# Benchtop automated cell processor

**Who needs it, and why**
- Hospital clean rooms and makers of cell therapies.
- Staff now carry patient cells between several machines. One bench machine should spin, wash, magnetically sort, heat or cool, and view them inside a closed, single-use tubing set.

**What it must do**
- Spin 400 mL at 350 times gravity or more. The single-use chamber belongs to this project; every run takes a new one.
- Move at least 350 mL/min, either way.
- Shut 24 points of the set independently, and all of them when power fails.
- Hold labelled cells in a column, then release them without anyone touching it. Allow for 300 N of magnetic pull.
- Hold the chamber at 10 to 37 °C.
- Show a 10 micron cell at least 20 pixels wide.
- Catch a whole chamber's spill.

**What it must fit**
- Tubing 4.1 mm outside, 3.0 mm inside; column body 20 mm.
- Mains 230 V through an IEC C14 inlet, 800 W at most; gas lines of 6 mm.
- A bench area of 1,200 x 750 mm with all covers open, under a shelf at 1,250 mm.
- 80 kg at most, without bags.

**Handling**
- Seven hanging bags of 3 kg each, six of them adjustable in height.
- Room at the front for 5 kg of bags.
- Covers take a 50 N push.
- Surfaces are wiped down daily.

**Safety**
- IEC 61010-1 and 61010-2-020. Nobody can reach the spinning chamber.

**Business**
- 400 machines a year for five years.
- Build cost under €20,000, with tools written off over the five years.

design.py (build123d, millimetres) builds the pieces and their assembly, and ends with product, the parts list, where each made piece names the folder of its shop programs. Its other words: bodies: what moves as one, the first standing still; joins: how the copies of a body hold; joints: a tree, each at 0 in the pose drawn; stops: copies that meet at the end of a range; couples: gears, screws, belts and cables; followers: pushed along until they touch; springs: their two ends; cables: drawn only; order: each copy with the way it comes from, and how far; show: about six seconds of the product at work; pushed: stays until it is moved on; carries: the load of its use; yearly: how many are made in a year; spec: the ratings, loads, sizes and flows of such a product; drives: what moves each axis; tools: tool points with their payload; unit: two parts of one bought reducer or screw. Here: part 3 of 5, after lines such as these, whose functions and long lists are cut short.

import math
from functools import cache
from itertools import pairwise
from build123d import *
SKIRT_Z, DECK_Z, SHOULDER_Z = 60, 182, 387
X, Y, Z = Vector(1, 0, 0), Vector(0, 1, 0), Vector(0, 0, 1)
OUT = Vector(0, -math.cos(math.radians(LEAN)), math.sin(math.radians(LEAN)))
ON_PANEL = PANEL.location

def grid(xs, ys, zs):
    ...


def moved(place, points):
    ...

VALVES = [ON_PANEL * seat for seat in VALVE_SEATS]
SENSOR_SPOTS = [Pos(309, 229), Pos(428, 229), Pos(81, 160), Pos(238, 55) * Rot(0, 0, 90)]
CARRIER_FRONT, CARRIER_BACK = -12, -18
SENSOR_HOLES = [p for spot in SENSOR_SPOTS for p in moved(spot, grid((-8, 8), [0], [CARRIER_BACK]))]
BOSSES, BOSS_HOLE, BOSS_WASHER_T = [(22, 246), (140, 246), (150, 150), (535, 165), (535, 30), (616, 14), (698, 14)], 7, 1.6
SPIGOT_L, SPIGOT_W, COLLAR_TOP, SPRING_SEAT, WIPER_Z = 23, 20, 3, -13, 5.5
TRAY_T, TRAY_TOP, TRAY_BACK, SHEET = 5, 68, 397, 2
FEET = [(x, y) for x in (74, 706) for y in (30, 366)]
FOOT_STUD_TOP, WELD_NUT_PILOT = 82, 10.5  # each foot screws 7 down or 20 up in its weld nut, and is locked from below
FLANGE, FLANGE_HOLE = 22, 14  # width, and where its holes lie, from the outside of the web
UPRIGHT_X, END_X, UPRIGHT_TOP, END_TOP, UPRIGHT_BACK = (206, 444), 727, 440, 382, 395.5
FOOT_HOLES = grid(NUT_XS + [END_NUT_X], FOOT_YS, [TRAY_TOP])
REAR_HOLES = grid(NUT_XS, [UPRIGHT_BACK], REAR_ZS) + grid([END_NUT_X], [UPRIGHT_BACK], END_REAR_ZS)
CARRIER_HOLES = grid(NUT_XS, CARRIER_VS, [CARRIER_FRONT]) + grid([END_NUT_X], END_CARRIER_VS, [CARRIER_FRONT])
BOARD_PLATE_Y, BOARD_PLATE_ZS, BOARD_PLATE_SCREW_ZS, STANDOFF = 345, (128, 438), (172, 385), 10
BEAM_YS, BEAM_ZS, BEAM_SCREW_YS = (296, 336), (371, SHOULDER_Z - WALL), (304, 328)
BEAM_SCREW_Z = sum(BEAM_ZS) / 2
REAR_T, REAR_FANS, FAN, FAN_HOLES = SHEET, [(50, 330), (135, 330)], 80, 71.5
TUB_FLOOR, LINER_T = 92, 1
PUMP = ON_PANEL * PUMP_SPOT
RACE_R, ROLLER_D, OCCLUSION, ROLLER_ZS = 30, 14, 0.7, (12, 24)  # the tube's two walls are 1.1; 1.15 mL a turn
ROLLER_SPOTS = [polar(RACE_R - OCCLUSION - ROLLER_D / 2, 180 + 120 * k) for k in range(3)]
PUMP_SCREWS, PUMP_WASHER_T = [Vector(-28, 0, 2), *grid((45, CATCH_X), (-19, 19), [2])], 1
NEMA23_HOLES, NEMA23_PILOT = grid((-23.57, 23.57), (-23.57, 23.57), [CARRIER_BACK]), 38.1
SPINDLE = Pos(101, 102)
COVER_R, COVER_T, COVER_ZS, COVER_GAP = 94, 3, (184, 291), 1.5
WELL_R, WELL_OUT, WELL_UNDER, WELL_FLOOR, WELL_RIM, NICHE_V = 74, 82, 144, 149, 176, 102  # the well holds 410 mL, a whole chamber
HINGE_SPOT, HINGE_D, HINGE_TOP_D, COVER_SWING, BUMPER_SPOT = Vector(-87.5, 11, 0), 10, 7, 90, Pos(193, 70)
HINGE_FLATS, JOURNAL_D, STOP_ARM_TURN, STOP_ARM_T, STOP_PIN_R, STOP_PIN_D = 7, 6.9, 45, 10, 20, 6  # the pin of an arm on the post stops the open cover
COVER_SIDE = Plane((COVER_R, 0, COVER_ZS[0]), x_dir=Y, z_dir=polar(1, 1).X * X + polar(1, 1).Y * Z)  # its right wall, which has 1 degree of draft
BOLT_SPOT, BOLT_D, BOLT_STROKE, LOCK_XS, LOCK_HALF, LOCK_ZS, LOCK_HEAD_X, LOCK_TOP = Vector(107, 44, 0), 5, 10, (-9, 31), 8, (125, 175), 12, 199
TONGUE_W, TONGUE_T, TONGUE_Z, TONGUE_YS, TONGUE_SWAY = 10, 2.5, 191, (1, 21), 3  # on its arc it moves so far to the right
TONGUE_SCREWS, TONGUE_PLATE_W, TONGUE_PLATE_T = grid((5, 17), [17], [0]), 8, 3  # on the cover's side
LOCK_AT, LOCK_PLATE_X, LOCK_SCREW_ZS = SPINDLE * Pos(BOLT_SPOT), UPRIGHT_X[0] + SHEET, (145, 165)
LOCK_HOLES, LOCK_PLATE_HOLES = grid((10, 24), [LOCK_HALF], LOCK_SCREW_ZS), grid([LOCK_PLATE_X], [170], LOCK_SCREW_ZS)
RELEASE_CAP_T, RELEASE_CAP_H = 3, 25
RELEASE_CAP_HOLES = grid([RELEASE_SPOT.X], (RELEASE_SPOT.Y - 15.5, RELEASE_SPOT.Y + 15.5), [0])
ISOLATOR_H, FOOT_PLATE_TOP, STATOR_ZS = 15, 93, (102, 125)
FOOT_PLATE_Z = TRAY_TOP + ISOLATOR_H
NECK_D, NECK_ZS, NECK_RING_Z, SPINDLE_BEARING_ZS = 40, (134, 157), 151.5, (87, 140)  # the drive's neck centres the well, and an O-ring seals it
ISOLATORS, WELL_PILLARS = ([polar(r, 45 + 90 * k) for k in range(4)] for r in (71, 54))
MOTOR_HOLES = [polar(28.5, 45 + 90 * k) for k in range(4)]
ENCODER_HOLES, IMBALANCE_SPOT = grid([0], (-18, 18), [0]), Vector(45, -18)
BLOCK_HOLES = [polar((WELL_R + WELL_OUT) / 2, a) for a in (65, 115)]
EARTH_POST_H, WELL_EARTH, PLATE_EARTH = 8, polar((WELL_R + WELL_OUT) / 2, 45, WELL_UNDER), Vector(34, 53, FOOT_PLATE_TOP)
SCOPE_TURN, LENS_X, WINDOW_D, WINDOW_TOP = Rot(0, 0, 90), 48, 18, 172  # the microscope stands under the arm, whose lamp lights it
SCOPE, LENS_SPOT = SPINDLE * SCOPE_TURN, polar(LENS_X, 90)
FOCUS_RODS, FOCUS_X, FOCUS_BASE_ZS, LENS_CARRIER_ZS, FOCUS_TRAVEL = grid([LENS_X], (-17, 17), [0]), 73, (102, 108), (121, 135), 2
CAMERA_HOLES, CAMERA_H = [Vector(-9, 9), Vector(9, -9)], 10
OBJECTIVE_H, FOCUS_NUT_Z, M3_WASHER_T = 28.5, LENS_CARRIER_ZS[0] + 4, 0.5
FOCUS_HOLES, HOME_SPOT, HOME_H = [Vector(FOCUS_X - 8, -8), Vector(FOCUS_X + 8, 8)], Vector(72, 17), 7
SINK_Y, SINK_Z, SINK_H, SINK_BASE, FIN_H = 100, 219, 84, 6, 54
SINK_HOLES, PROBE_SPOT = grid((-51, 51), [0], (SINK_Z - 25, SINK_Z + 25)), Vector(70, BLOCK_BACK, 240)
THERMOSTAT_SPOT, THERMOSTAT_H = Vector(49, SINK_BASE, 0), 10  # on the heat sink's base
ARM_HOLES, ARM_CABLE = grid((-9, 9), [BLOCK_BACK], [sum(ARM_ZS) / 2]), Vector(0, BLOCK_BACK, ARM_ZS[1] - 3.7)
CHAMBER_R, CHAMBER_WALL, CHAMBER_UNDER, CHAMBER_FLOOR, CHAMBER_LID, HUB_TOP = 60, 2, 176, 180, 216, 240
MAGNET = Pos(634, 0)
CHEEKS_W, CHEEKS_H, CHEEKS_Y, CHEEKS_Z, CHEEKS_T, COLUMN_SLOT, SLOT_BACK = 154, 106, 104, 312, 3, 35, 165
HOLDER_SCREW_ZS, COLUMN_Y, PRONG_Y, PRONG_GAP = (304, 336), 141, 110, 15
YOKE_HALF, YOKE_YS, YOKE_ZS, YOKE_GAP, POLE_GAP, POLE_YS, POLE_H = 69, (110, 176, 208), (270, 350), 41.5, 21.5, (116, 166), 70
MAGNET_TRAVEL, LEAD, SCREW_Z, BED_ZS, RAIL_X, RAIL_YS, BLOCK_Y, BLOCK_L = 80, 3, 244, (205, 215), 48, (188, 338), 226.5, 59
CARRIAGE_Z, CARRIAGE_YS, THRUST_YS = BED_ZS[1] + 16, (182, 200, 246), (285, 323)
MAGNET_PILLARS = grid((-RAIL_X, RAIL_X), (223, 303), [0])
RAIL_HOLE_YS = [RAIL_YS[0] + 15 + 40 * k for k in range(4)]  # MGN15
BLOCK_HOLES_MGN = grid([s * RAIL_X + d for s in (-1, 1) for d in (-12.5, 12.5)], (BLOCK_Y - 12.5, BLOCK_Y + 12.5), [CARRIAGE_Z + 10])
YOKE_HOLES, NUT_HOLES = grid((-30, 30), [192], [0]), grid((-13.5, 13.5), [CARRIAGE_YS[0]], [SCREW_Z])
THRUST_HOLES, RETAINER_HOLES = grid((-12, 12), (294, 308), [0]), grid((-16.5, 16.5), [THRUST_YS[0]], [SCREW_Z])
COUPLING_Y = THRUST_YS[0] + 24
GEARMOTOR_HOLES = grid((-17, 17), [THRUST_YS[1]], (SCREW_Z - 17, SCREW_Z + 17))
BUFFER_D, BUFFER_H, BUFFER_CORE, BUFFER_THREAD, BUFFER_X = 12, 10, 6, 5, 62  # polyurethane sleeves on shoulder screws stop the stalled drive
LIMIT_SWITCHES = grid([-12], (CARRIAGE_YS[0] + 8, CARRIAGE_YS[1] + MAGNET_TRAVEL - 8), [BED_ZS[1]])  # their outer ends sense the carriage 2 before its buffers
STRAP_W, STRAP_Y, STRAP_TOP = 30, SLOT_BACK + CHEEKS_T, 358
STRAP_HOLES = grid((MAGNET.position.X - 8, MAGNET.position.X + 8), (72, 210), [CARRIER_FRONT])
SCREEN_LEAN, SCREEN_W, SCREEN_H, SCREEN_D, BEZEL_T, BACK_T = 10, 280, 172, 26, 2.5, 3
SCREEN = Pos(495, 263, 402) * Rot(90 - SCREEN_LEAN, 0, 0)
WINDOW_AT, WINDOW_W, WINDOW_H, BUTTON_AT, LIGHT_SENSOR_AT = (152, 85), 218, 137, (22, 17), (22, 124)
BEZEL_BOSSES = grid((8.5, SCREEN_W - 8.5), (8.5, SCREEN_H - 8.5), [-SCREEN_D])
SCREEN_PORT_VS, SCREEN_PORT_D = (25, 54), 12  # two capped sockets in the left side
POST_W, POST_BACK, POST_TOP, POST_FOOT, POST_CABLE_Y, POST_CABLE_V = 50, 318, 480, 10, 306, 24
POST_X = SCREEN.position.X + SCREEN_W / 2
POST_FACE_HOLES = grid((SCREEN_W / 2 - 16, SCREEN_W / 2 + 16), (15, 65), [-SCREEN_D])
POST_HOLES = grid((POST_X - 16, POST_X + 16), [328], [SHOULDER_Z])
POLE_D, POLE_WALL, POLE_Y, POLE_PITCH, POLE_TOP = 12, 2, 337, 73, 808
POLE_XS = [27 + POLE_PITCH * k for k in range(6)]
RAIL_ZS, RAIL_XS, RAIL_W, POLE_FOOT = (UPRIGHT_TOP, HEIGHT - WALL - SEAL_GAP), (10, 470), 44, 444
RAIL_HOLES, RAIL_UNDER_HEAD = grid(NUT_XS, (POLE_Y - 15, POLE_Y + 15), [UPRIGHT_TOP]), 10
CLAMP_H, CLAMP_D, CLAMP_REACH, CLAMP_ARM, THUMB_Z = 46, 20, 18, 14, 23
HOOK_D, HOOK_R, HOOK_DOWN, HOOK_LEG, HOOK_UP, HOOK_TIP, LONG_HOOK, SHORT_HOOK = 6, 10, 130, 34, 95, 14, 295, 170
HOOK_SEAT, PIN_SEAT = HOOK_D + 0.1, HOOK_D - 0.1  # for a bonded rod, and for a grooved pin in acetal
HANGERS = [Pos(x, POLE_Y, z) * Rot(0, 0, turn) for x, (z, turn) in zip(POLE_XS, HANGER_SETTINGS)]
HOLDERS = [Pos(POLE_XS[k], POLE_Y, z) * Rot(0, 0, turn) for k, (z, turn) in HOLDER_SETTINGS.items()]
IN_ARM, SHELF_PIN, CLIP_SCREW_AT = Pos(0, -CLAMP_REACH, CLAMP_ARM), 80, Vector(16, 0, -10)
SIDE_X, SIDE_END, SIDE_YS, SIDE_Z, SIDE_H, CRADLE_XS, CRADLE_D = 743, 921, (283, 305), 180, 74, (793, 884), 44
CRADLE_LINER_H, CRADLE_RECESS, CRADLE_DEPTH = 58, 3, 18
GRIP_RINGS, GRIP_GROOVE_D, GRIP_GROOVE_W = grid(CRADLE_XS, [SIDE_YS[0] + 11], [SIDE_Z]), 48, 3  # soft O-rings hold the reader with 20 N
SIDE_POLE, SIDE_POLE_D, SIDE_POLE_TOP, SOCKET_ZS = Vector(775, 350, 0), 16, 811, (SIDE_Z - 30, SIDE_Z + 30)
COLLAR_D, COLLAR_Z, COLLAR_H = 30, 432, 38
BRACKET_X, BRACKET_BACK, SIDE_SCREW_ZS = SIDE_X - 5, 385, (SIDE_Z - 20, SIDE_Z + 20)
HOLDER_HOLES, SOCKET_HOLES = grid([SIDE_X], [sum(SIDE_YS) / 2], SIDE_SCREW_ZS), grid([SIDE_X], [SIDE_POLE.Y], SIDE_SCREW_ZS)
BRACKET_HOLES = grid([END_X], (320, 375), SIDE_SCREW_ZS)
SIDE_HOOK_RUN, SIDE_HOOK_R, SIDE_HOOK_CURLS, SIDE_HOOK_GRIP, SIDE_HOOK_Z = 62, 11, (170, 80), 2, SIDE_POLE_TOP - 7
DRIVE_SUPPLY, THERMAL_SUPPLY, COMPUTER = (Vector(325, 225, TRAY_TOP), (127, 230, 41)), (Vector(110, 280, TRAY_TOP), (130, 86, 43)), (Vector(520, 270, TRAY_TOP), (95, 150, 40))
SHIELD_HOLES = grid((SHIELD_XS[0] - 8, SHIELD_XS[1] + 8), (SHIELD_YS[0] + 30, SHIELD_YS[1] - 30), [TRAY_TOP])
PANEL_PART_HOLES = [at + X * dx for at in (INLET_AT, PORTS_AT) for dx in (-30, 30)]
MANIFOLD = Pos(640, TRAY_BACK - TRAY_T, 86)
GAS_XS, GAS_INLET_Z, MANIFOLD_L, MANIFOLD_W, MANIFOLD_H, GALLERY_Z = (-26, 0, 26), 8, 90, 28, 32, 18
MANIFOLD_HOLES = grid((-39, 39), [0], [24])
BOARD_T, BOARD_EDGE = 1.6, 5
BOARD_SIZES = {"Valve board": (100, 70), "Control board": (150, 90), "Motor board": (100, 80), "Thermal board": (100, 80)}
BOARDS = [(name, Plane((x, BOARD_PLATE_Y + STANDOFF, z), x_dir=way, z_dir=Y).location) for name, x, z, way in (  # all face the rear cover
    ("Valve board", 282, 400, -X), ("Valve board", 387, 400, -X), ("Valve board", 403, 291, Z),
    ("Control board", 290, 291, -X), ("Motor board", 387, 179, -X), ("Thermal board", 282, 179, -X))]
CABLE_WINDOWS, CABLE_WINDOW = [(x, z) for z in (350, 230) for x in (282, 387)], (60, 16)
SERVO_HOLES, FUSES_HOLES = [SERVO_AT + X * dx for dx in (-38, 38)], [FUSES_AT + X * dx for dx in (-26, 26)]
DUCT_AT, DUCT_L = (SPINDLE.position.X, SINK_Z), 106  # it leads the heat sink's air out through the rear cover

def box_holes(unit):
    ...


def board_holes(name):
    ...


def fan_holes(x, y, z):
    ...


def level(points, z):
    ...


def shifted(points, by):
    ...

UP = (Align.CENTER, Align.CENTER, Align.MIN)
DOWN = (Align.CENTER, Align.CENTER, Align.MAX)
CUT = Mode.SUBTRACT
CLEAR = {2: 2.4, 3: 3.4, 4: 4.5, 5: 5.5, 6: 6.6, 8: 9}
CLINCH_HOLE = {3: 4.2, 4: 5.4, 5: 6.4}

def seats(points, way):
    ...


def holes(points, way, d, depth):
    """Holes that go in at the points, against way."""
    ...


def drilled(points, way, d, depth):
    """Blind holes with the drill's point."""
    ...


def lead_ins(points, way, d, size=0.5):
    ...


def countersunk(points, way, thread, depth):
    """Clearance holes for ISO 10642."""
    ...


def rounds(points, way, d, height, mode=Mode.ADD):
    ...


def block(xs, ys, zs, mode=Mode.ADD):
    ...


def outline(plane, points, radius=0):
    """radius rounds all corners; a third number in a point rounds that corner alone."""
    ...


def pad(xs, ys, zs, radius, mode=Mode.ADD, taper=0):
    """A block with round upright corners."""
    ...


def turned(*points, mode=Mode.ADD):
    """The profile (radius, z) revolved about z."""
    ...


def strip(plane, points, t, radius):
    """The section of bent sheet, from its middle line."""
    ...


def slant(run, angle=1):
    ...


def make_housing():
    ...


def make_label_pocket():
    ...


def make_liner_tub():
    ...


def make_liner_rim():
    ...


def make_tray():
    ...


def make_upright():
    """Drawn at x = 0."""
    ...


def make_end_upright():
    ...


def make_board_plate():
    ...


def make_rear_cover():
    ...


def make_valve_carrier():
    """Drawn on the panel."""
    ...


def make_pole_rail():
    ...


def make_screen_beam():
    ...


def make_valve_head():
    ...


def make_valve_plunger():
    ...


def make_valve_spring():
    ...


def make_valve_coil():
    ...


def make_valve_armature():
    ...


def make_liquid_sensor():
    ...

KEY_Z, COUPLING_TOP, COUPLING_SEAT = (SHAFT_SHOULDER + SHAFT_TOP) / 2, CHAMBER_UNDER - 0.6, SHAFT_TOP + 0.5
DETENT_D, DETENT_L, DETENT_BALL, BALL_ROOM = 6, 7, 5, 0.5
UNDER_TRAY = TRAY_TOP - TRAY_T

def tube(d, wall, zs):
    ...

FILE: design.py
@cache
def make_thrust_housing():
    (front, back), z0, z1 = THRUST_YS, BED_ZS[1], SCREW_Z + 22
    with BuildPart() as housing:
        block((-22, 22), THRUST_YS, (z0, z1))
        holes([Vector(0, front, SCREW_Z)], -Y, 19, back - front)
        for y, way, depth in ((front, -Y, 7), (back, Y, back - front - 9)):
            holes([Vector(0, y, SCREW_Z)], way, 22, depth)
            lead_ins([Vector(0, y, SCREW_Z)], way, 22)
        with BuildSketch(Plane.XY.offset(z1)):  # the key reaches the coupling through here
            with Locations((0, COUPLING_Y)):
                SlotOverall(20, 10, rotation=90)
        extrude(amount=-14, mode=CUT)
        holes(RETAINER_HOLES, -Y, 3, 8)
        holes(GEARMOTOR_HOLES, Y, 3, 9)
        holes(level(THRUST_HOLES, z0), -Z, 4, 10)
    return housing.part


@cache
def make_bearing_retainer():
    with BuildPart() as retainer:
        with BuildSketch(Plane.XZ.offset(-THRUST_YS[0])):
            with Locations((0, SCREW_Z)):
                RectangleRounded(44, 28, 4)
                Circle(9.5, mode=CUT)
        extrude(amount=SHEET)
        holes(RETAINER_HOLES, Y, CLEAR[3], SHEET)
    return retainer.part


# ================================================================ screen, along z from its face
@cache
def bezel_form(t=0):
    with BuildPart() as form:
        pad((t, SCREEN_W - t), (t, SCREEN_H - t), (-SCREEN_D, -t), 4.5 - t, taper=1)
        fillet(form.edges().group_by(Axis.Z)[-1], t / 2 if t else 2)
    return form.part


SCREEN_PORTS = [Plane((slant(SCREEN_D / 2), v, -SCREEN_D / 2), x_dir=Y, z_dir=-X + Z * slant(1)) for v in SCREEN_PORT_VS]


@cache
def bezel_moulding():
    x, y = WINDOW_AT
    with BuildPart() as bezel:
        add(bezel_form())
        add(bezel_form(BEZEL_T), mode=CUT)
        with Locations(*shifted(BEZEL_BOSSES, Z * BACK_T)):
            Cone(3, 3.3, SCREEN_D - BACK_T - 1, align=UP)
        fillet([e for e in bezel.edges(Select.LAST).filter_by(GeomType.CIRCLE) if abs(e.center().Z + BEZEL_T) < 0.01], BEZEL_T / 4)
        holes(shifted(BEZEL_BOSSES, Z * BACK_T), -Z, 2.3, 20)
        pad((x - WINDOW_W / 2, x + WINDOW_W / 2), (y - WINDOW_H / 2, y + WINDOW_H / 2), (-BEZEL_T, 0), 1, CUT)
        holes([Vector(*BUTTON_AT)], Z, 10.1, BEZEL_T)
        holes([Vector(*LIGHT_SENSOR_AT)], Z, 3.1, BEZEL_T)
    return bezel.part


@cache
def make_screen_bezel():
    with BuildPart() as bezel:
        add(bezel_moulding())
        for port in SCREEN_PORTS:
            holes([port.origin + port.z_dir], port.z_dir, SCREEN_PORT_D + 0.1, BEZEL_T + 2)
    return bezel.part


@cache
def make_screen_back():
    edge = BEZEL_T + 0.3
    with BuildPart() as back:
        pad((edge, SCREEN_W - edge), (edge, SCREEN_H - edge), (-SCREEN_D, BACK_T - SCREEN_D), 2)
        holes(BEZEL_BOSSES, -Z, CLEAR[3], BACK_T)
        holes(POST_FACE_HOLES, -Z, CLEAR[4], BACK_T)
        holes([Vector(SCREEN_W / 2, POST_CABLE_V, -SCREEN_D)], -Z, 12, BACK_T)
    return back.part


SCREEN_WAY = Plane(SCREEN).z_dir


@cache
def make_screen_post():
    corner = moved(SCREEN, [Z * -SCREEN_D])[0]
    front = [corner.Y + slant(z - corner.Z, SCREEN_LEAN) for z in (SHOULDER_Z, POST_TOP)]
    foot = SHOULDER_Z + POST_FOOT
    side = [(front[0], SHOULDER_Z), (BEAM_YS[1], SHOULDER_Z), (BEAM_YS[1], foot), (POST_BACK, foot), (POST_BACK, POST_TOP), (front[1], POST_TOP)]
    with BuildPart() as post:
        extrude(outline(Plane.YZ.offset(POST_X), side), POST_W / 2, both=True)
        holes(POST_HOLES, -Z, CLEAR[5], POST_FOOT)
        drilled([Vector(POST_X, POST_CABLE_Y, SHOULDER_Z)], -Z, 10, 42)
        drilled(moved(SCREEN, [Vector(SCREEN_W / 2, POST_CABLE_V, -SCREEN_D)]), SCREEN_WAY, 16, 18)
        holes(moved(SCREEN, POST_FACE_HOLES), SCREEN_WAY, 4, 10)
    return post.part


@cache
def make_status_tag():
    with BuildPart() as tag:
        pad((55, 215), (135, SCREEN_H + 13), (-SCREEN_D - 1, -SCREEN_D), 6)
    return tag.part


# ================================================================ poles and hangers
@cache
def make_pole():
    return tube(POLE_D, POLE_WALL, (POLE_FOOT, POLE_TOP))

@cache
def make_side_pole():
    with BuildPart() as pole:
        add(tube(SIDE_POLE_D, POLE_WALL, (SOCKET_ZS[0] + 5, SIDE_POLE_TOP)))
        holes([Vector(SIDE_POLE_D / 2, 0, SIDE_HOOK_Z)], X, HOOK_D, SIDE_POLE_D)
    return pole.part


@cache
def make_pole_collar():
    r, bore = COLLAR_D / 2, SIDE_POLE_D / 2 + 0.15
    with BuildPart() as ring:
        turned((bore, 0), (r - 1.5, 0), (r, 1.5), (r, COLLAR_H - 1.5), (r - 1.5, COLLAR_H), (bore, COLLAR_H))
        holes([Vector(0, r, COLLAR_H / 2)], Y, 4, r)
    return ring.part


def ridged(z0, z1):
    """A section between z0 and z1: a flat land at the parting, x = 0, and draft to both sides of it."""
    land, half = 2.5, CLAMP_D / 2 + 1
    side = [(land, z0), (half, z0 + slant(half - land)), (half, z1 - slant(half - land)), (land, z1)]
    return outline(Plane.XZ, side + [(-x, z) for x, z in side[::-1]])


def clamp_cores(end=CLAMP_H):
    """The drafted pins that leave the two long holes under size."""
    with BuildPart() as pins:
        for at, r in ((Vector(), POLE_D / 2 - 0.7), (Vector(0, -CLAMP_REACH, CLAMP_ARM), HOOK_D / 2 - 0.8)):
            with Locations(at):
                Cone(r, r + slant(end - at.Z, 0.6), end - at.Z, align=UP)
    return pins.part


@cache
def clamp_moulding():
    eye, r = HOOK_D + 6, CLAMP_D / 2
    with BuildPart() as clamp:
        for z in (CLAMP_ARM, 32, CLAMP_H - 4):
            extrude(ridged(z, z + 4), 40)
        with BuildSketch():
            Circle(r)
            with Locations((0, -CLAMP_REACH)):
                Circle(eye / 2 + 2)
            Polygon((-r + 0.1, -1.4), (-eye / 2 - 1.92, -CLAMP_REACH - 1), (eye / 2 + 1.92, -CLAMP_REACH - 1), (r - 0.1, -1.4), align=None)
        extrude(amount=CLAMP_H, mode=Mode.INTERSECT)
        Cylinder(r, CLAMP_H, align=UP)
        rounds([Vector(0, -CLAMP_REACH, CLAMP_ARM + 1)], Z, eye, 20)
        block((-1.5, 1.5), (-CLAMP_REACH, 0), (CLAMP_ARM + 1, 35))
        rounds([Z * THUMB_Z], Y, 10, 14)
        extrude(ridged(0, CLAMP_H), 40, both=True, mode=Mode.INTERSECT)
        add(clamp_cores(), mode=CUT)
        holes([Vector(0, 14, THUMB_Z)], Y, 5, 6)
        holes([Vector(0, 14, THUMB_Z)], Y, 4.2, 10)
    return clamp.part


@cache
def make_hanger_clamp():
    with BuildPart() as clamp:
        add(clamp_moulding())
        holes([Z * CLAMP_H], Z, POLE_D + 0.3, CLAMP_H)
        holes([Vector(0, -CLAMP_REACH, CLAMP_H)], Z, HOOK_SEAT, CLAMP_H - CLAMP_ARM)
    return clamp.part


def hook(stem):
    with BuildPart() as wire:
        with BuildLine(Plane.YZ):
            rise = Line((0, 0), (0, stem))
            crown = JernArc(rise @ 1, rise % 1, HOOK_R, HOOK_DOWN)
            leg = Line(crown @ 1, crown @ 1 + (crown % 1) * HOOK_LEG)
            dip = JernArc(leg @ 1, leg % 1, HOOK_R, -HOOK_UP)
            Line(dip @ 1, dip @ 1 + (dip % 1) * HOOK_TIP)
        with BuildSketch():
            Circle(HOOK_D / 2)
        sweep()
    return wire.part


@cache
def make_long_hook():
    return hook(LONG_HOOK)


@cache
def make_short_hook():
    return hook(SHORT_HOOK)


@cache
def make_side_hook():
    with BuildPart() as wire:
        with BuildLine(Plane.XZ):
            run = Line((0, 0), (SIDE_HOOK_RUN, 0))
            over = JernArc(run @ 1, run % 1, SIDE_HOOK_R, -SIDE_HOOK_CURLS[0])
            grip = Line(over @ 1, over @ 1 + (over % 1) * SIDE_HOOK_GRIP)
            JernArc(grip @ 1, grip % 1, SIDE_HOOK_R, -SIDE_HOOK_CURLS[1])
        with BuildSketch(Plane.YZ):
            Circle(HOOK_D / 2)
        sweep()
    return wire.part


@cache
def make_vial_bar():
    """Drawn about its pin, under the clamp's arm."""
    with BuildPart() as bar:
        pad((-34, 34), (-18, 7), (-10, 0), 4)
        holes(grid((-20, 20), [-12], [0]), Z, 17, 10)
        holes([Vector()], Z, PIN_SEAT, 10)
    return bar.part


@cache
def make_sample_shelf():
    with BuildPart() as shelf:
        pad((-23, 23), (-18, 7), (-5, 0), 4)
        holes(grid((-13, 13), [-8], [0]), Z, 11, 5)
        holes([Vector()], Z, PIN_SEAT, 5)
    return shelf.part


@cache
def make_filter_clip():
    with BuildPart() as clip:
        pad((-16, 16), (-26, 7), (-28, 0), 4)
        holes([Vector(0, -18)], Z, 22, 28)
        holes([Vector()], Z, HOOK_SEAT, 28)
        holes([CLIP_SCREW_AT], X, 4, CLIP_SCREW_AT.X)
    return clip.part


# ================================================================ side holder
def cradle_outline(y, height):
    with BuildSketch(Plane.XZ.offset(-y)) as sketch:
        with Locations((sum(CRADLE_XS) / 2, SIDE_Z)):
            SlotCenterToCenter(CRADLE_XS[1] - CRADLE_XS[0], height)
    return sketch.sketch


@cache
def make_side_bracket():
    t, low, high = SIDE_X - BRACKET_X, SIDE_Z - SIDE_H / 2, SIDE_Z + SIDE_H / 2
    with BuildPart() as bracket:
        extrude(outline(Plane.YZ.offset(BRACKET_X), [(SIDE_YS[0], low), (BRACKET_BACK, low), (BRACKET_BACK, high), (SIDE_YS[0], high)], 2), t)
        holes(shifted(BRACKET_HOLES, X * (SIDE_X - END_X)), X, CLEAR[5], t)
        countersunk(shifted(HOLDER_HOLES + SOCKET_HOLES, -X * t), -X, 5, t)
    return bracket.part


@cache
def make_side_holder():
    front, back = SIDE_YS
    with BuildPart() as holder:
        block((SIDE_X, SIDE_END - SIDE_H / 2), SIDE_YS, (SIDE_Z - SIDE_H / 2, SIDE_Z + SIDE_H / 2))
        rounds([Vector(SIDE_END - SIDE_H / 2, front, SIDE_Z)], Y, SIDE_H, back - front)
        fillet([e for e in holder.edges().group_by(Axis.Y)[0] if e.center().X > SIDE_X + 1], 3)
        extrude(cradle_outline(front, CRADLE_LINER_H + 0.2), -CRADLE_DEPTH, mode=CUT)
        extrude(cradle_outline(front, CRADLE_LINER_H - 8), front - back, mode=CUT)
        holes(HOLDER_HOLES, -X, 5, 15)
    return holder.part


@cache
def make_cradle_liner():
    front = SIDE_YS[0] + CRADLE_RECESS
    with BuildPart() as liner:
        extrude(cradle_outline(front, CRADLE_LINER_H), CRADLE_RECESS - CRADLE_DEPTH)
        holes(grid(CRADLE_XS, [front], [SIDE_Z]), -Y, CRADLE_D, CRADLE_DEPTH)
        lead_ins(grid(CRADLE_XS, [front], [SIDE_Z]), -Y, CRADLE_D, 2)
        rounds(shifted(GRIP_RINGS, -Y * GRIP_GROOVE_W / 2), Y, GRIP_GROOVE_D, GRIP_GROOVE_W, CUT)
    return liner.part


@cache
def make_pole_socket():
    (x, y, _), (z0, z1) = SIDE_POLE, SOCKET_ZS
    with BuildPart() as socket:
        pad((SIDE_X, x + 15), (y - 15, y + 15), SOCKET_ZS, 3)
        holes([Vector(x, y, z1)], Z, SIDE_POLE_D + 0.5, z1 - z0 - 5)
        lead_ins([Vector(x, y, z1)], Z, SIDE_POLE_D + 0.5)
        holes(SOCKET_HOLES, -X, 5, 15)
        holes([Vector(x + 15, y, SIDE_Z)], X, 5, 15)
    return socket.part


READER_NECK, READER_L = Vector(0, -30, 6), 126
READER_GRIP = -Vector(0, math.sin(math.radians(35)), math.cos(math.radians(35)))


def reader_section(along, width, depth):
    with BuildSketch(Plane(READER_NECK + READER_GRIP * along, x_dir=X, z_dir=READER_GRIP)) as section:
        Ellipse(width / 2, depth / 2)
    return section.sketch.face()


@cache
def reader_head(by=0):
    """by: so much larger all round."""
    with BuildPart() as head:
        for y, z, width, height in ((-1, 1, 54, 44), (-18, 4, 60, 40), (-40, 8, 62, 32), (-56, 10, 58, 22), (-62 - by, 10, 46, 12)):
            with BuildSketch(Plane.XZ.offset(-y)):
                with Locations((0, z)):
                    RectangleRounded(width + 2 * by, height + 2 * by, 0.45 * height + by)
        loft()
    return head.part


@cache
def make_reader():
    with BuildPart() as reader:
        add(reader_head())
        with BuildPart():  # the bumper round the head
            add(reader_head(1))
            extrude(outline(Plane.YZ, [(-3, -3), (-3, 5), (-70, 15), (-70, 7)]), 40, both=True, mode=Mode.INTERSECT)
        rounds([Y * -2], Y, CRADLE_D - 0.4, 22)
        chamfer(reader.edges().group_by(Axis.Y)[-1], 1.5)
        loft([reader_section(*s) for s in ((2, 40, 40), (30, 34, 38), (60, 29, 33), (92, 27, 31))])
        rounds([READER_NECK + READER_GRIP * 90], READER_GRIP, 16, 16)
    return reader.part


@cache
def make_reader_boot():
    with BuildPart() as boot:
        loft([reader_section(*s) for s in ((92, 27, 31), (106, 29, 33), (120, 25, 27), (READER_L, 12, 12))])
        holes([READER_NECK + READER_GRIP * 92], -READER_GRIP, 16.1, 14)
    return boot.part


# ================================================================ gas unit and boards
@cache
def make_gas_manifold():
    """Drawn from the middle of the lower edge of the face that lies on the tray's flange."""
    half, y, top = MANIFOLD_L / 2, -MANIFOLD_W / 2, MANIFOLD_H
    with BuildPart() as manifold:
        block((-half, half), (-MANIFOLD_W, 0), (0, top))
        for d, depth in ((10, 10), (8, 17), (3, top - GAS_INLET_Z + 3)):
            holes(grid(GAS_XS, [y], [top]), Z, d, depth)
        for d, depth in ((5, 8), (3, -y + 3)):
            holes(grid(GAS_XS, [0], [GAS_INLET_Z]), Y, d, depth)
        for d, depth in ((5, 8), (4.2, 48)):
            holes([Vector(-half, y, GALLERY_Z)], -X, d, depth)
        holes([Vector(half, y, GALLERY_Z)], X, 4.2, MANIFOLD_L - 46)
        holes([Vector(half, y, GALLERY_Z)], X, 5, 8)
        holes(MANIFOLD_HOLES, Y, 4, 9)
    return manifold.part


@cache
def bare_board(name):
    l, w = BOARD_SIZES[name]
    with BuildPart() as board:
        Box(l, w, BOARD_T, align=UP)
        holes(board_holes(name), -Z, 3.2, BOARD_T)
    return board.part


def make_valve_board():
    return bare_board("Valve board")


def make_control_board():
    return bare_board("Control board")


def make_motor_board():
    return bare_board("Motor board")


def make_thermal_board():
    return bare_board("Thermal board")


# ================================================================ standard parts
SCREW_HEADS = {  # thread: head's diameter and height
    "ISO4762": {2: (3.8, 2), 3: (5.5, 3), 4: (7, 4), 5: (8.5, 5), 6: (10, 6)},
    "ISO7380": {3: (5.7, 1.65), 4: (7.6, 2.2), 5: (9.5, 2.75), 6: (10.5, 3.3)},
    "ISO7045": {3: (5.6, 2.4)},
    "TAPPING": {2.9: (5.5, 2.4)}}
BEARINGS = {"6001": (12, 17.1, 28, 8), "6002": (15, 20.4, 32, 9), "608": (8, 12.5, 22, 7), "624": (4, 6.9, 13, 5), "684": (4, 5.6, 9, 4)}  # bore, inner ring, outside, width


@cache
def make_screw(name):
    standard, size = name.split()
    d, length = map(float, size.lstrip("M").split("x"))
    r, tip = d / 2, 0.12 * d
    with BuildPart() as screw:
        if standard == "ISO10642":
            head, top = [(r, -0.62 * d), (1.12 * d, 0)], 0
        elif standard == "ISO4026":
            head, top = [(r, 0)], 0
        else:
            across, top = SCREW_HEADS[standard][d]
            crown = [(across / 2, 0.9 * top), (0.45 * across, top)] if standard == "ISO4762" else [(across / 2, 0.15 * top), (0.42 * across, 0.55 * top), (0.22 * across, top)]
            head = [(r, 0), (across / 2, 0), *crown]
        turned((0, -length), (r - tip, -length), (r, tip - length), *head, (0, top))
        with BuildSketch(Plane.XY.offset(top)):
            RegularPolygon(0.3 * d, 6)
        extrude(amount=-0.4 * d, mode=CUT)
    return screw.part


@cache
def make_ring(d, bore, height):
    with BuildPart() as ring:
        Cylinder(d / 2, height, align=UP)
        if bore:
            Cylinder(bore / 2, height, align=UP, mode=CUT)
    return ring.part


@cache
def make_stepped(*steps, bore=0):
    """A round part from steps (diameter, from z, to z)."""
    with BuildPart() as part:
        for d, z0, z1 in steps:
            rounds([Z * z0], Z, d, z1 - z0)
        if bore:
            Cylinder(bore / 2, 1000, mode=CUT)
    return part.part


@cache
def make_nut(thread, flats, height):
    with BuildPart() as nut:
        with BuildSketch():
            RegularPolygon(flats / 2, 6, major_radius=False)
            Circle(thread / 2, mode=CUT)
        extrude(amount=height)
    return nut.part


def make_clinch_nut(thread):
    across, height = {4: (7.9, 2), 5: (8.7, 2)}[thread]
    return make_stepped((CLINCH_HOLE[thread], -0.9, 0), (across, 0, height), bore=thread)


@cache
def make_weld_nut():
    """DIN 929 M8, its three projections melted down."""
    with BuildPart() as nut:
        add(make_nut(8, 14, 5.6))
        add(make_ring(WELD_NUT_PILOT - 0.1, 8, 0.9).moved(Pos(0, 0, -0.9)))
    return nut.part


@cache
def make_e_clip():
    with BuildPart() as clip:
        add(make_ring(7, 3.2, 0.6))
        block((0, 4), (-1.4, 1.4), (0, 0.6), CUT)
    return clip.part


@cache
def make_bumper():
    with BuildPart() as bumper:
        Cone(3.4, 4, COVER_GAP, align=DOWN)
    return bumper.part


def make_insert():
    return make_stepped((5, -6, 0), bore=4)


def make_inner_ring(size):
    bore, ring, _, width = BEARINGS[size]
    return make_ring(ring, bore, width)


def make_outer_ring(size):
    _, ring, outside, width = BEARINGS[size]
    return make_ring(outside, ring + 0.5, width)


@cache
def make_o_ring(bore, cord):
    with BuildPart() as ring:
        Torus((bore + cord) / 2, cord / 2)
    return ring.part


# ================================================================ bought units
@cache
def make_foot():
    with BuildPart() as foot:
        turned((0, 0), (20, 0), (21, 3), (20, 12), (15, 22), (8, 27), (0, 27))
    return foot.part


@cache
def make_foot_stud():
    with BuildPart() as stud:
        rounds([Z * 27], Z, 8, FOOT_STUD_TOP - 27)
        add(make_nut(8, 14, 6).moved(Pos(0, 0, 27)))
    return stud.part


@cache
def make_box_unit(size):
    l, w, h = size
    with BuildPart() as box:
        pad((-l / 2, l / 2), (-w / 2, w / 2), (0, h), 2)
        holes(box_holes((Vector(), size)), -Z, 4, 7)
    return box.part


@cache
def make_panel_part(l, h, depth, mouths):
    """A connector module on the tray's rear flange, with its mouths (x, width, height)."""
    with BuildPart() as module:
        block((-35, 35), (0, 2), (-h / 2 - 2, h / 2 + 2))
        block((-l / 2, l / 2), (-depth, 0), (-h / 2, h / 2))
        holes(grid((-30, 30), [2], [0]), Y, CLEAR[3], 2)
        for x, w, high in mouths:
            block((x - w / 2, x + w / 2), (-12, 2), (-high / 2, high / 2), CUT)
    return module.part


@cache
def make_cord_connector():
    with BuildPart() as connector:
        block((-11.02, 11.02), (0, 15), (-8.02, 8.02))
        block((-13, 13), (15, 40), (-10, 10))
        rounds([Y * 40], Y, 11, 15)
    return connector.part


@cache
def make_flanged_box(l, w, h, span):
    """A unit with a mounting ear at each end; span: between its two holes."""
    with BuildPart() as unit:
        Box(span + 8, w, 3, align=UP)
        Box(l, w, h, align=UP)
        holes(grid((-span / 2, span / 2), [0], [0]), -Z, CLEAR[3], 3)
    return unit.part


@cache
def make_duct():
    """Along y to the face that bears."""
    with BuildPart() as duct:
        block((-FAN / 2 - 3, FAN / 2 + 3), (-8, 0), (-FAN / 2 - 3, FAN / 2 + 3))
        fillet(duct.edges().filter_by(Axis.Y), 6)
        rounds([Vector()], -Y, FAN + 2, DUCT_L)
        holes([Vector()], Y, FAN - 2, DUCT_L)
        holes(fan_holes(0, 0, 0), Y, 4, 8)
    return duct.part


@cache
def make_hose_clamp():
    """It lies on the bench, along x."""
    with BuildPart() as clamp:
        with BuildSketch(Plane.XZ):
            with Locations((0, 11)):
                RectangleRounded(42, 22, 6)
                RectangleRounded(36, 16, 3, mode=CUT)
            with Locations((0, 5), (0, 17)):  # the jaws
                RegularPolygon(5, 4)
        extrude(amount=9, both=True)
        holes([Vector(21, 0, 11)], X, 6.2, 3)
        holes([Vector(-21, 0, 11)], -X, 6.2, 3)
    return clamp.part


@cache
def make_fan(hole):
    """Along y from the face that bears."""
    with BuildPart() as fan:
        block((-FAN / 2, FAN / 2), (0, 25), (-FAN / 2, FAN / 2))
        fillet(fan.edges().filter_by(Axis.Y), 4)
        holes([Vector()], -Y, FAN - 4, 25)
        rounds([Y * 2], Y, 32, 21)
        with Locations(*[Rot(0, 360 / 7 * k, 0) * Pos(26.5, 12.5, 0) * Rot(55, 0, 0) for k in range(7)]):
            Box(24, 1.2, 20)
        holes(fan_holes(0, 0, 0), -Y, hole, 25)
    return fan.part


@cache
def make_heat_sink():
    """Drawn about the middle of its base; the two thick fins take the fan's screws."""
    fins, half, root = [(-FAN_HOLES / 2, 6)] + [(2.8 * k, 0.8) for k in range(-11, 12)] + [(FAN_HOLES / 2, 6)], 58, SINK_BASE
    teeth = [p for x, t in fins[::-1] for p in ((x + t / 2, root), (x + t / 2, root + FIN_H), (x - t / 2, root + FIN_H), (x - t / 2, root))]
    with BuildPart() as sink:
        extrude(outline(Plane.XY.offset(-SINK_H / 2), [(-half, 0), (half, 0), (half, root), *teeth, (-half, root)]), SINK_H)
        holes(shifted(SINK_HOLES, Vector(0, SINK_BASE, -SINK_Z)), Y, CLEAR[4], SINK_BASE)
        holes(fan_holes(0, SINK_BASE + FIN_H, 0), Y, 3, 8)
        holes([THERMOSTAT_SPOT], Y, 4, SINK_BASE)
    return sink.part


@cache
def make_plain_box(l, w, h, tapped=(), way=(0, 0, -1), d=3, depth=6):
    """A box on z = 0, with holes at the points."""
    with BuildPart() as box:
        Box(l, w, h, align=UP)
        if tapped:
            holes([Vector(*p) for p in tapped], Vector(*way), d, depth)
    return box.part


@cache
def make_encoder():
    with BuildPart() as encoder:
        rounds([Z * -10], Z, 30, 10)
        pad((-5, 5), (-22, 22), (-2, 0), 2)
        holes([Vector()], Z, 14.4, 10)
        holes(ENCODER_HOLES, Z, CLEAR[3], 2)
    return encoder.part


@cache
def make_isolator():
    with BuildPart() as mount:
        Cylinder(10, ISOLATOR_H, align=UP)
        holes([Vector()], -Z, 5, 7)
        holes([Z * ISOLATOR_H], Z, 5, 7)
    return mount.part


@cache
def make_ball_plunger(d, length, ball):
    """Along -z from the face at which the ball stands out; its spring is left off"""
    with BuildPart() as sleeve:
        turned((0.46 * ball, 0), (d / 2, 0), (d / 2, -length), (0, -length), (0, -ball - BALL_ROOM), (ball / 2 + 0.1, -ball - BALL_ROOM), (ball / 2 + 0.1, -0.1 * ball))
    return sleeve.part


@cache
def make_ball(d):
    with BuildPart() as ball:
        Sphere(d / 2)
    return ball.part


@cache
def make_objective():
    """From the lens carrier's top; its tube dips into the focus base. The lens, 1 under its top, stands 17.5 from the cells, which window and floor shorten to 15.3 of air.
    Raised 0.4, the middle between home switch and upper stop, it is in focus, 60.9 from the sensor, and magnifies 4.1 times. The glass is left off"""
    return make_stepped((10, FOCUS_BASE_ZS[0] + 3 - LENS_CARRIER_ZS[1], -10), (12, -10, 0), (14, 0, OBJECTIVE_H), bore=8)


BOLT_TOP, BOLT_COLLAR = LOCK_TOP - 1, LOCK_ZS[1] - 20


@cache
def make_lock_bolt():
    r = BOLT_D / 2
    with BuildPart() as bolt:
        turned((0, BOLT_COLLAR), (3.9, BOLT_COLLAR), (3.9, BOLT_COLLAR + 2), (r, BOLT_COLLAR + 2), (r, BOLT_TOP - 1), (r - 1, BOLT_TOP), (0, BOLT_TOP))
    return bolt.part


@cache
def make_lock_tongue():
    t, (y0, y1), z = TONGUE_T, TONGUE_YS, TONGUE_Z + TONGUE_T / 2
    left, right, tip = BOLT_SPOT.X - TONGUE_W / 2, BOLT_SPOT.X + TONGUE_W / 2, BOLT_SPOT.Y + 7
    top = COVER_SIDE.from_local_coords((0, TONGUE_SCREWS[0].Y + 5, t / 2))
    with BuildPart() as tongue:  # its coded notches are left off
        extrude(strip(Plane.XZ.offset(-y0), [(top.X, top.Z), (top.X + slant(top.Z - z), z), (left, z)], t, 1.5), y1 - y0, dir=Y)
        blade = [(left, y0), (right, y0 + TONGUE_W), (right, tip - 4), (right - 2, tip), (left + 2, tip), (left, tip - 4)]
        extrude(outline(Plane.XY.offset(TONGUE_Z), blade), t)
        chamfer(tongue.edges().filter_by(Axis.X).group_by(Axis.Y)[-1], 0.7)
        holes([BOLT_SPOT + Z * TONGUE_Z], -Z, BOLT_D + 1, t)
        holes(moved(COVER_SIDE.location, TONGUE_SCREWS), -COVER_SIDE.z_dir, CLEAR[3], t)
    return tongue.part


FOCUS_COLLAR, FOCUS_SHOULDER = FOCUS_BASE_ZS[0] - 15, LENS_CARRIER_ZS[0] - M3_WASHER_T


@cache
def make_focus_motor():
    top = FOCUS_BASE_ZS[0]
    with BuildPart() as motor:
        pad((-10, 10), (-10, 10), (top - 30, top), 1.5)
        holes([Z * top], Z, 4.1, 15)
        rounds([Z * (FOCUS_COLLAR - FOCUS_TRAVEL)], Z, 7, 2 + 2 * FOCUS_TRAVEL, CUT)
        holes(level(shifted(FOCUS_HOLES, -X * FOCUS_X), top), Z, 2, 6)
    return motor.part


HOME = SCOPE * Pos(HOME_SPOT + Z * FOCUS_BASE_ZS[1])
HOME_PIN, HOME_PRESS = LENS_CARRIER_ZS[0] - FOCUS_TRAVEL + 0.9 - FOCUS_BASE_ZS[1], 1.2


@cache
def make_home_switch():
    with BuildPart() as switch:
        Box(14, 8, HOME_H, align=UP)
        holes([Z * HOME_H], Z, CLEAR[3], HOME_H)
        holes([Vector(5, 0, HOME_H)], Z, 2.1, 3)
        rounds([Vector(5, 0, HOME_H - 3)], -Z, 3.2, 1 + HOME_PRESS, CUT)
    return switch.part


@cache
def make_lock_case():
    """About the bolt. The contacts, the bolt's spring and the cam that holds it back while the tongue is out are left off"""
    ys, slot = (-LOCK_HALF, LOCK_HALF), (TONGUE_W + TONGUE_SWAY + 2, TONGUE_T + 2)
    mouth = Plane((TONGUE_SWAY / 2, -LOCK_HALF, TONGUE_Z + TONGUE_T / 2), x_dir=X, z_dir=Y)
    with BuildPart() as case:
        block(LOCK_XS, ys, LOCK_ZS)
        block((LOCK_XS[0], LOCK_HEAD_X), ys, (LOCK_ZS[1], LOCK_TOP))
        for flare, depth, taper in ((0, 2 * LOCK_HALF, 0), (1.5, 3, 30)):
            with BuildSketch(mouth):
                Rectangle(slot[0] + 2 * flare, slot[1] + 2 * flare)
            extrude(amount=depth, taper=taper, mode=CUT)
        rounds([Z * BOLT_COLLAR], Z, BOLT_D + 0.1, BOLT_TOP + 0.3 - BOLT_COLLAR, CUT)
        rounds([Z * (BOLT_COLLAR + 2)], -Z, 8, 2 + BOLT_STROKE, CUT)
        holes(LOCK_HOLES, Y, 3, 6)
    return case.part


@cache
def make_screen_port():
    with BuildPart() as port:  # drawn with its cap shut, as one piece
        pad((-13, 13), (-8, 8), (0, 3), 3)
        fillet(port.edges().group_by(Axis.Z)[-1], 1)
        rounds([Vector()], -Z, SCREEN_PORT_D, 14)
    return port.part


@cache
def make_rail():
    with BuildPart() as rail:
        block((-7.5, 7.5), RAIL_YS, (0, 10))
        for side in (-1, 1):
            block((side * 6.3, side * 7.5), RAIL_YS, (5.5, 8), CUT)
        holes(grid([0], RAIL_HOLE_YS, [10]), Z, 6, 4.5)
        holes(grid([0], RAIL_HOLE_YS, [10]), Z, 3.5, 10)
    return rail.part


@cache
def make_rail_block():
    ys = (BLOCK_Y - BLOCK_L / 2, BLOCK_Y + BLOCK_L / 2)
    with BuildPart() as runner:
        block((-16, 16), ys, (4, 16))
        block((-7.55, 7.55), ys, (4, 10.05), CUT)
        for side in (-1, 1):
            block((side * 6.4, side * 8), ys, (5.55, 7.95))
        holes(grid((-12.5, 12.5), (BLOCK_Y - 12.5, BLOCK_Y + 12.5), [16]), Z, 3, 6)
    return runner.part


@cache
def make_buffer_screw():
    """From the shoulder that bears on the bed."""
    top = BUFFER_H + 4.5
    with BuildPart() as screw:
        add(make_stepped((BUFFER_THREAD, -9.5, 0), (BUFFER_CORE, 0, BUFFER_H), (10, BUFFER_H, top)))
        with BuildSketch(Plane.XY.offset(top)):
            RegularPolygon(1.5, 6, major_radius=False)
        extrude(amount=-2.5, mode=CUT)
    return screw.part


@cache
def make_limit_switch():
    with BuildPart() as switch:
        Box(10, 18, 15, align=UP)
        holes([Z * 15], Z, 6, 3.5)
        holes([Z * 15], Z, CLEAR[3], 15)
    return switch.part


@cache
def make_lead_nut():
    """Along z from the carriage's front."""
    with BuildPart() as nut:
        pad((-18, 18), (-9, 9), (-4, 0), 4)
        Cylinder(8.98, CARRIAGE_YS[1] - CARRIAGE_YS[0], align=UP)
        Cylinder(6.05, 100, mode=CUT)
        holes(grid((-13.5, 13.5), [0], [0]), Z, CLEAR[3], 4)
    return nut.part


@cache
def make_gearmotor():
    """Along z from its flange."""
    with BuildPart() as motor:
        pad((-21, 21), (-21, 21), (0, 4), 3)
        turned((0, -2), (10.98, -2), (10.98, 0), (18, 0), (18, 32), (17, 32), (17, 34), (18, 34), (18, 66), (16, 68), (0, 68))
        holes(grid((-17, 17), (-17, 17), [4]), Z, CLEAR[3], 4)
        holes([Z * -2], -Z, 8.1, 20)
    return motor.part


@cache
def make_display():
    x, y = WINDOW_AT
    with BuildPart() as display:
        pad((x - WINDOW_W / 2 + 0.2, x + WINDOW_W / 2 - 0.2), (y - WINDOW_H / 2 + 0.2, y + WINDOW_H / 2 - 0.2), (-BEZEL_T, -0.5), 1)
        block((x - 114, x + 114), (y - 73, y + 73), (-BEZEL_T - 7, -BEZEL_T))
        block((x - 50, x + 30), (y - 35, y + 25), (-BEZEL_T - 14, -BEZEL_T - 7))
    return display.part


@cache
def make_signal_lamp():
    with BuildPart() as lamp:
        turned((0, -10), (POLE_D / 2 - 2.05, -10), (POLE_D / 2 - 2.05, 0), (8, 0), (8, 30), (6, 35), (0, 36))
    return lamp.part


@cache
def make_thumb_screw():
    with BuildPart() as screw:
        turned((0, 0), (1.5, 0), (2, 0.5), (2, 14), (5.5, 14), (6, 14.5), (6, 20.5), (5.5, 21), (0, 21))
    return screw.part


@cache
def make_window_grommet():
    l, w = CABLE_WINDOW
    with BuildPart() as grommet:
        with BuildSketch():
            SlotOverall(l + 0.08, w + 0.08)
            SlotOverall(l - 2, w - 2, mode=CUT)
        extrude(amount=SHEET)
    return grommet.part


@cache
def make_earth_post():
    """Along z from the face on which the lug lies."""
    with BuildPart() as post:
        add(make_nut(4, 7, EARTH_POST_H).moved(Pos(0, 0, -EARTH_POST_H)))
        rounds([Z * (-EARTH_POST_H - 7)], Z, 4, EARTH_POST_H + 14)
    return post.part


@cache
def make_earth_lug():
    with BuildPart() as lug:
        Cylinder(4, 0.8, align=UP)
        block((-14, 0), (-2, 2), (0, 0.8))
        block((-16, -8), (-2, 2), (0, 4))
        holes([Vector()], -Z, 4.3, 1)
    return lug.part


# ================================================================ where fasteners and small parts sit
ALONG_Y = Rot(-90, 0, 0)  # turns z to the rear
TO_SCREW = MAGNET * Pos(0, 0, SCREW_Z) * ALONG_Y  # z along the lead screw
SINK = SPINDLE * Pos(0, SINK_Y, SINK_Z)
SINK_FAN = SINK * Pos(0, SINK_BASE + FIN_H, 0)
CLAMPS = HANGERS + HOLDERS
PLATE_XS = (UPRIGHT_X[0] + SHEET, UPRIGHT_X[1])
PLATE_HOLES = [grid([x], [BOARD_PLATE_Y + FLANGE_HOLE], BOARD_PLATE_SCREW_ZS) for x in PLATE_XS]
ROLLER_BEARINGS = [PUMP * Pos(p + Z * z) for z in (ROLLER_ZS[0], ROLLER_ZS[1] - 4) for p in ROLLER_SPOTS]
CHAMBER_BEARINGS = [SPINDLE * Pos(0, 0, HUB_TOP - z) for z in (10, 5)]
SPINDLE_BEARINGS = [SPINDLE * Pos(0, 0, z) for z in SPINDLE_BEARING_ZS]
BOARD_POSTS = [at * Pos(p) for name, at in BOARDS for p in board_holes(name)]
STRAP_NUTS = moved(MAGNET, grid([0], [STRAP_Y + SHEET], HOLDER_SCREW_ZS))
HINGE = SPINDLE * Pos(HINGE_SPOT) * Rot(0, 0, STOP_ARM_TURN)
POLE_COLLAR = Pos(SIDE_POLE + Z * COLLAR_Z)
ON_COVER = SPINDLE * COVER_SIDE.location
THERMOSTAT = SINK * Pos(THERMOSTAT_SPOT) * ALONG_Y
CLINCH_M5 = (seats(shifted(FOOT_HOLES, Z * SHEET), Z) + seats(moved(ON_PANEL, level(CARRIER_HOLES, CARRIER_BACK - SHEET)), -OUT)
             + seats(shifted(RAIL_HOLES, -Z * SHEET), -Z) + seats(shifted(BRACKET_HOLES, -X * SHEET), -X))
CLINCH_M4 = (seats(shifted(REAR_HOLES, -Y * SHEET), -Y) + seats(shifted(LOCK_PLATE_HOLES, -X * SHEET), -X) + seats(shifted(PLATE_HOLES[0], X * SHEET), X)
             + seats(shifted(PLATE_HOLES[1], -X * SHEET), -X) + seats(STRAP_NUTS, Y))


def on(place, points, way, z=None):
    """Seats at points of a unit, with way in the unit's own axes."""
    return [place * seat for seat in seats(points if z is None else level(points, z), way)]


HERE = Location()
# Screws and nuts on the spindle drive, the focus, the lock, the pump and the magnet are set with thread locker; the track's guides and those through the well's floor with sealant
SCREWS = {  # name: standard, seats
    "Upright screw": ("ISO7380 M5x10", on(HERE, FOOT_HOLES, -Z, UNDER_TRAY)),
    "Board plate screw": ("ISO7380 M4x8", seats(shifted(PLATE_HOLES[0], -X * SHEET), -X) + seats(shifted(PLATE_HOLES[1], X * SHEET), X)),
    "Board screw": ("ISO7045 M3x6", [at * Pos(0, 0, BOARD_T) for at in BOARD_POSTS]),
    "Servo drive screw": ("ISO7380 M3x8", seats(shifted(SERVO_HOLES, Z * 3), Z)),
    "Fuse block screw": ("ISO7380 M3x8", seats(shifted(FUSES_HOLES, Z * 3), Z)),
    "Shield screw": ("ISO7380 M3x6", seats(shifted(SHIELD_HOLES, Z * LINER_T), Z)),
    "Release cap screw": ("ISO7380 M3x8", on(HERE, RELEASE_CAP_HOLES, -Z, UNDER_TRAY - RELEASE_CAP_T)),
    "Beam screw": ("ISO7380 M5x10", seats(grid([UPRIGHT_X[1]], BEAM_SCREW_YS, [BEAM_SCREW_Z]), -X) + seats(grid([END_X], BEAM_SCREW_YS, [BEAM_SCREW_Z]), X)),
    "Pole rail screw": ("ISO4762 M5x16", on(HERE, RAIL_HOLES, Z, RAIL_ZS[0] + RAIL_UNDER_HEAD)),
    "Supply screw": ("ISO7380 M4x10", on(HERE, box_holes(DRIVE_SUPPLY) + box_holes(THERMAL_SUPPLY) + box_holes(COMPUTER), -Z, UNDER_TRAY)),
    "Connector screw": ("ISO7045 M3x6", seats(shifted(PANEL_PART_HOLES, Y * 2), Y)),
    "Manifold screw": ("ISO7380 M4x12", on(MANIFOLD, shifted(MANIFOLD_HOLES, Y * TRAY_T), Y)),
    "Motor screw": ("ISO4762 M3x16", on(SPINDLE, MOTOR_HOLES, -Z, FOOT_PLATE_Z)),
    "Encoder screw": ("ISO4762 M3x6", on(SPINDLE, ENCODER_HOLES, -Z, FOOT_PLATE_Z - 2)),
    "Imbalance sensor screw": ("ISO4762 M3x12", on(SPINDLE, [IMBALANCE_SPOT], Z, FOOT_PLATE_TOP + 6)),
    "Isolator top screw": ("ISO4762 M5x16", on(SPINDLE, ISOLATORS, Z, FOOT_PLATE_TOP)),
    "Isolator foot screw": ("ISO7380 M5x10", on(SPINDLE, ISOLATORS, -Z, UNDER_TRAY)),
    "Well pillar screw": ("ISO7380 M5x20", on(SPINDLE, WELL_PILLARS, -Z, FOOT_PLATE_Z)),
    "Well screw": ("ISO10642 M5x16", on(SPINDLE, WELL_PILLARS, Z, WELL_FLOOR)),
    "Rod top screw": ("ISO10642 M3x10", on(SCOPE, FOCUS_RODS, Z, WELL_FLOOR)),
    "Rod foot screw": ("ISO4762 M3x10", on(SCOPE, FOCUS_RODS, -Z, FOCUS_BASE_ZS[0])),

    "Camera screw": ("ISO4762 M3x10", on(SCOPE, shifted(CAMERA_HOLES, X * LENS_X), Z, FOCUS_BASE_ZS[1])),
    "Focus motor screw": ("ISO4762 M2x10", on(SCOPE, FOCUS_HOLES, Z, FOCUS_BASE_ZS[1])),
    "Home switch screw": ("ISO4762 M3x12", on(SCOPE, [HOME_SPOT], Z, FOCUS_BASE_ZS[1] + HOME_H)),
    "Thermal block screw": ("ISO4762 M4x40", on(SPINDLE, BLOCK_HOLES, -Z, WELL_UNDER)),
    "Sink screw": ("ISO4762 M4x25", on(SPINDLE, shifted(SINK_HOLES, Y * (SINK_Y + SINK_BASE + 1.3)), Y)),
    "Sink fan screw": ("ISO7045 M3x30", on(SINK_FAN, fan_holes(0, 25, 0), Y)),
    "Coupling screw": ("ISO7380 M4x8", on(SPINDLE, [Vector()], Z, COUPLING_SEAT + 1)),
    "Arm screw": ("ISO4762 M4x25", on(SPINDLE, ARM_HOLES, Y)),
    "Lock screw": ("ISO7380 M3x6", on(LOCK_AT, shifted(LOCK_HOLES, Y * SHEET), Y)),
    "Tongue screw": ("ISO7380 M3x10", on(ON_COVER, TONGUE_SCREWS, Z, TONGUE_T)),
    "Lock plate screw": ("ISO7380 M4x8", seats(shifted(LOCK_PLATE_HOLES, X * SHEET), X)),
    "Bed screw": ("ISO10642 M6x20", on(MAGNET, MAGNET_PILLARS, Z, BED_ZS[1])),
    "Magnet pillar screw": ("ISO7380 M6x16", on(MAGNET, MAGNET_PILLARS, -Z, UNDER_TRAY)),
    "Guide rail screw": ("ISO4762 M3x12", on(MAGNET, grid((-RAIL_X, RAIL_X), RAIL_HOLE_YS, [BED_ZS[1] + 5.5]), Z)),
    "Limit switch screw": ("ISO4762 M3x20", on(MAGNET, LIMIT_SWITCHES, Z, BED_ZS[1] + 11.5)),
    "Yoke screw": ("ISO4762 M6x25", on(MAGNET, YOKE_HOLES, -Z, YOKE_ZS[0] - 14)),
    "Lead nut screw": ("ISO4762 M3x10", on(MAGNET, shifted(NUT_HOLES, -Y * 4), -Y)),
    "Carriage screw": ("ISO4762 M3x14", on(MAGNET, BLOCK_HOLES_MGN, Z)),
    "Retainer screw": ("ISO7380 M3x6", on(MAGNET, shifted(RETAINER_HOLES, -Y * SHEET), -Y)),
    "Gearmotor screw": ("ISO4762 M3x10", on(MAGNET, shifted(GEARMOTOR_HOLES, Y * 4), Y)),
    "Thrust housing screw": ("ISO4762 M4x16", on(MAGNET, THRUST_HOLES, -Z, BED_ZS[0])),
    "Sensor screw": ("ISO4762 M3x12", on(ON_PANEL, SENSOR_HOLES, -Z)),
    "Pump motor screw": ("ISO4762 M4x10", on(PUMP, NEMA23_HOLES, -Z, CARRIER_BACK - 5)),
    "Strap screw": ("ISO7380 M4x8", on(ON_PANEL, STRAP_HOLES, Z, CARRIER_FRONT + SHEET)),
    "Carrier screw": ("ISO7380 M5x12", on(ON_PANEL, CARRIER_HOLES, Z)),
    "Housing screw": ("ISO7380 M4x14", on(ON_PANEL, [Vector(*b) for b in BOSSES], -Z, CARRIER_BACK - BOSS_WASHER_T)),
    "Pump screw": ("ISO7380 M4x20", on(PUMP, shifted(PUMP_SCREWS, Z * PUMP_WASHER_T), Z)),
    "Rotor screw": ("ISO10642 M4x12", on(PUMP, [Vector()], Z, ROLLER_ZS[1] + 5.5)),
    "Column holder screw": ("ISO10642 M4x16", on(MAGNET, grid([0], [SLOT_BACK - 8], HOLDER_SCREW_ZS), -Y)),
    "Post screw": ("ISO4762 M5x25", on(HERE, POST_HOLES, Z, SHOULDER_Z + POST_FOOT)),
    "Screen back screw": ("ISO7380 M4x10", on(SCREEN, POST_FACE_HOLES, Z, BACK_T - SCREEN_D)),
    "Bezel screw": ("TAPPING 2.9x9.5", on(SCREEN, BEZEL_BOSSES, -Z)),
    "Pole set screw": ("ISO4026 M5x8", seats(grid(POLE_XS, [POLE_Y + POLE_D / 2 + 8], [sum(RAIL_ZS) / 2]), Y)),
    "Clip set screw": ("ISO4026 M4x12", on(HOLDERS[4] * IN_ARM, [CLIP_SCREW_AT - X * (CLIP_SCREW_AT.X - HOOK_D / 2 - 12)], X)),
    "Side screw": ("ISO10642 M5x16", seats(shifted(HOLDER_HOLES + SOCKET_HOLES, X * (BRACKET_X - SIDE_X)), -X)),
    "Bracket screw": ("ISO7380 M5x20", seats(shifted(BRACKET_HOLES, X * (SIDE_X - END_X)), X)),
    "Side pole set screw": ("ISO4026 M5x6", seats([SIDE_POLE + Vector(SIDE_POLE_D / 2 + 6, 0, SIDE_Z)], X)),
    "Rear fan screw": ("ISO7380 M4x8", seats([p for x, z in REAR_FANS + [DUCT_AT] for p in fan_holes(x, UPRIGHT_BACK + REAR_T, z)], Y)),
    "Rear cover screw": ("ISO7380 M4x8", seats(shifted(REAR_HOLES, Y * REAR_T), Y)),
}


def screws(name):
    standard, places = SCREWS[name]
    return [at * make_screw(standard) for at in places]


if __name__ == "__main__":
    assembly = Compound(children=[
        HERE * make_housing(),  # Housing-1
        Pos(205, 0, 125) * Rot(90, 0, 0) * make_label_pocket(),  # Label pocket-1
        HERE * make_liner_tub(),  # Liner tub-1
        HERE * make_liner_rim(),  # Liner rim-1
        HERE * make_tray(),  # Tray-1
        *[Pos(x, 0) * make_upright() for x in UPRIGHT_X],  # Upright
        HERE * make_end_upright(),  # End upright-1
        HERE * make_board_plate(),  # Board plate-1
        HERE * make_rear_cover(),  # Rear cover-1
        ON_PANEL * make_valve_carrier(),  # Valve carrier-1
        HERE * make_pole_rail(),  # Pole rail-1
        HERE * make_screen_beam(),  # Screen beam-1
        *[Pos(x, y) * make_foot() for x, y in FEET],  # Foot
        *[Pos(x, y) * make_foot_stud() for x, y in FEET],  # Foot stud
        *[Pos(x, y, UNDER_TRAY - 6.8) * make_nut(8, 13, 6.8) for x, y in FEET],  # Foot nut
        *[Pos(x, y, TRAY_TOP) * make_weld_nut() for x, y in FEET],  # Weld nut
        *[at * make_clinch_nut(5) for at in CLINCH_M5],  # Clinch nut M5
        *[at * make_clinch_nut(4) for at in CLINCH_M4],  # Clinch nut M4
        *[at * make_insert() for at in on(ON_PANEL, [Vector(*b) for b in BOSSES], -Z, CARRIER_FRONT)],  # Housing insert
        *[at * make_ring(12, 4.3, BOSS_WASHER_T) for at in on(ON_PANEL, [Vector(*b) for b in BOSSES], -Z, CARRIER_BACK)],  # Housing washer
        *[at * make_valve_head() for at in VALVES],  # Valve head
        *[at * make_valve_plunger() for at in VALVES],  # Valve plunger
        *[at * Pos(0, 0, WIPER_Z) * make_o_ring(7.5, 1.5) for at in VALVES],  # Valve wiper
        *[at * Pos(0, 0, SPRING_SEAT) * make_valve_spring() for at in VALVES],  # Valve spring
        *[at * make_valve_coil() for at in VALVES],  # Valve solenoid
        *[at * make_valve_armature() for at in VALVES],  # Valve armature
        *[ON_PANEL * at * make_liquid_sensor() for at in SENSOR_SPOTS],  # Liquid sensor
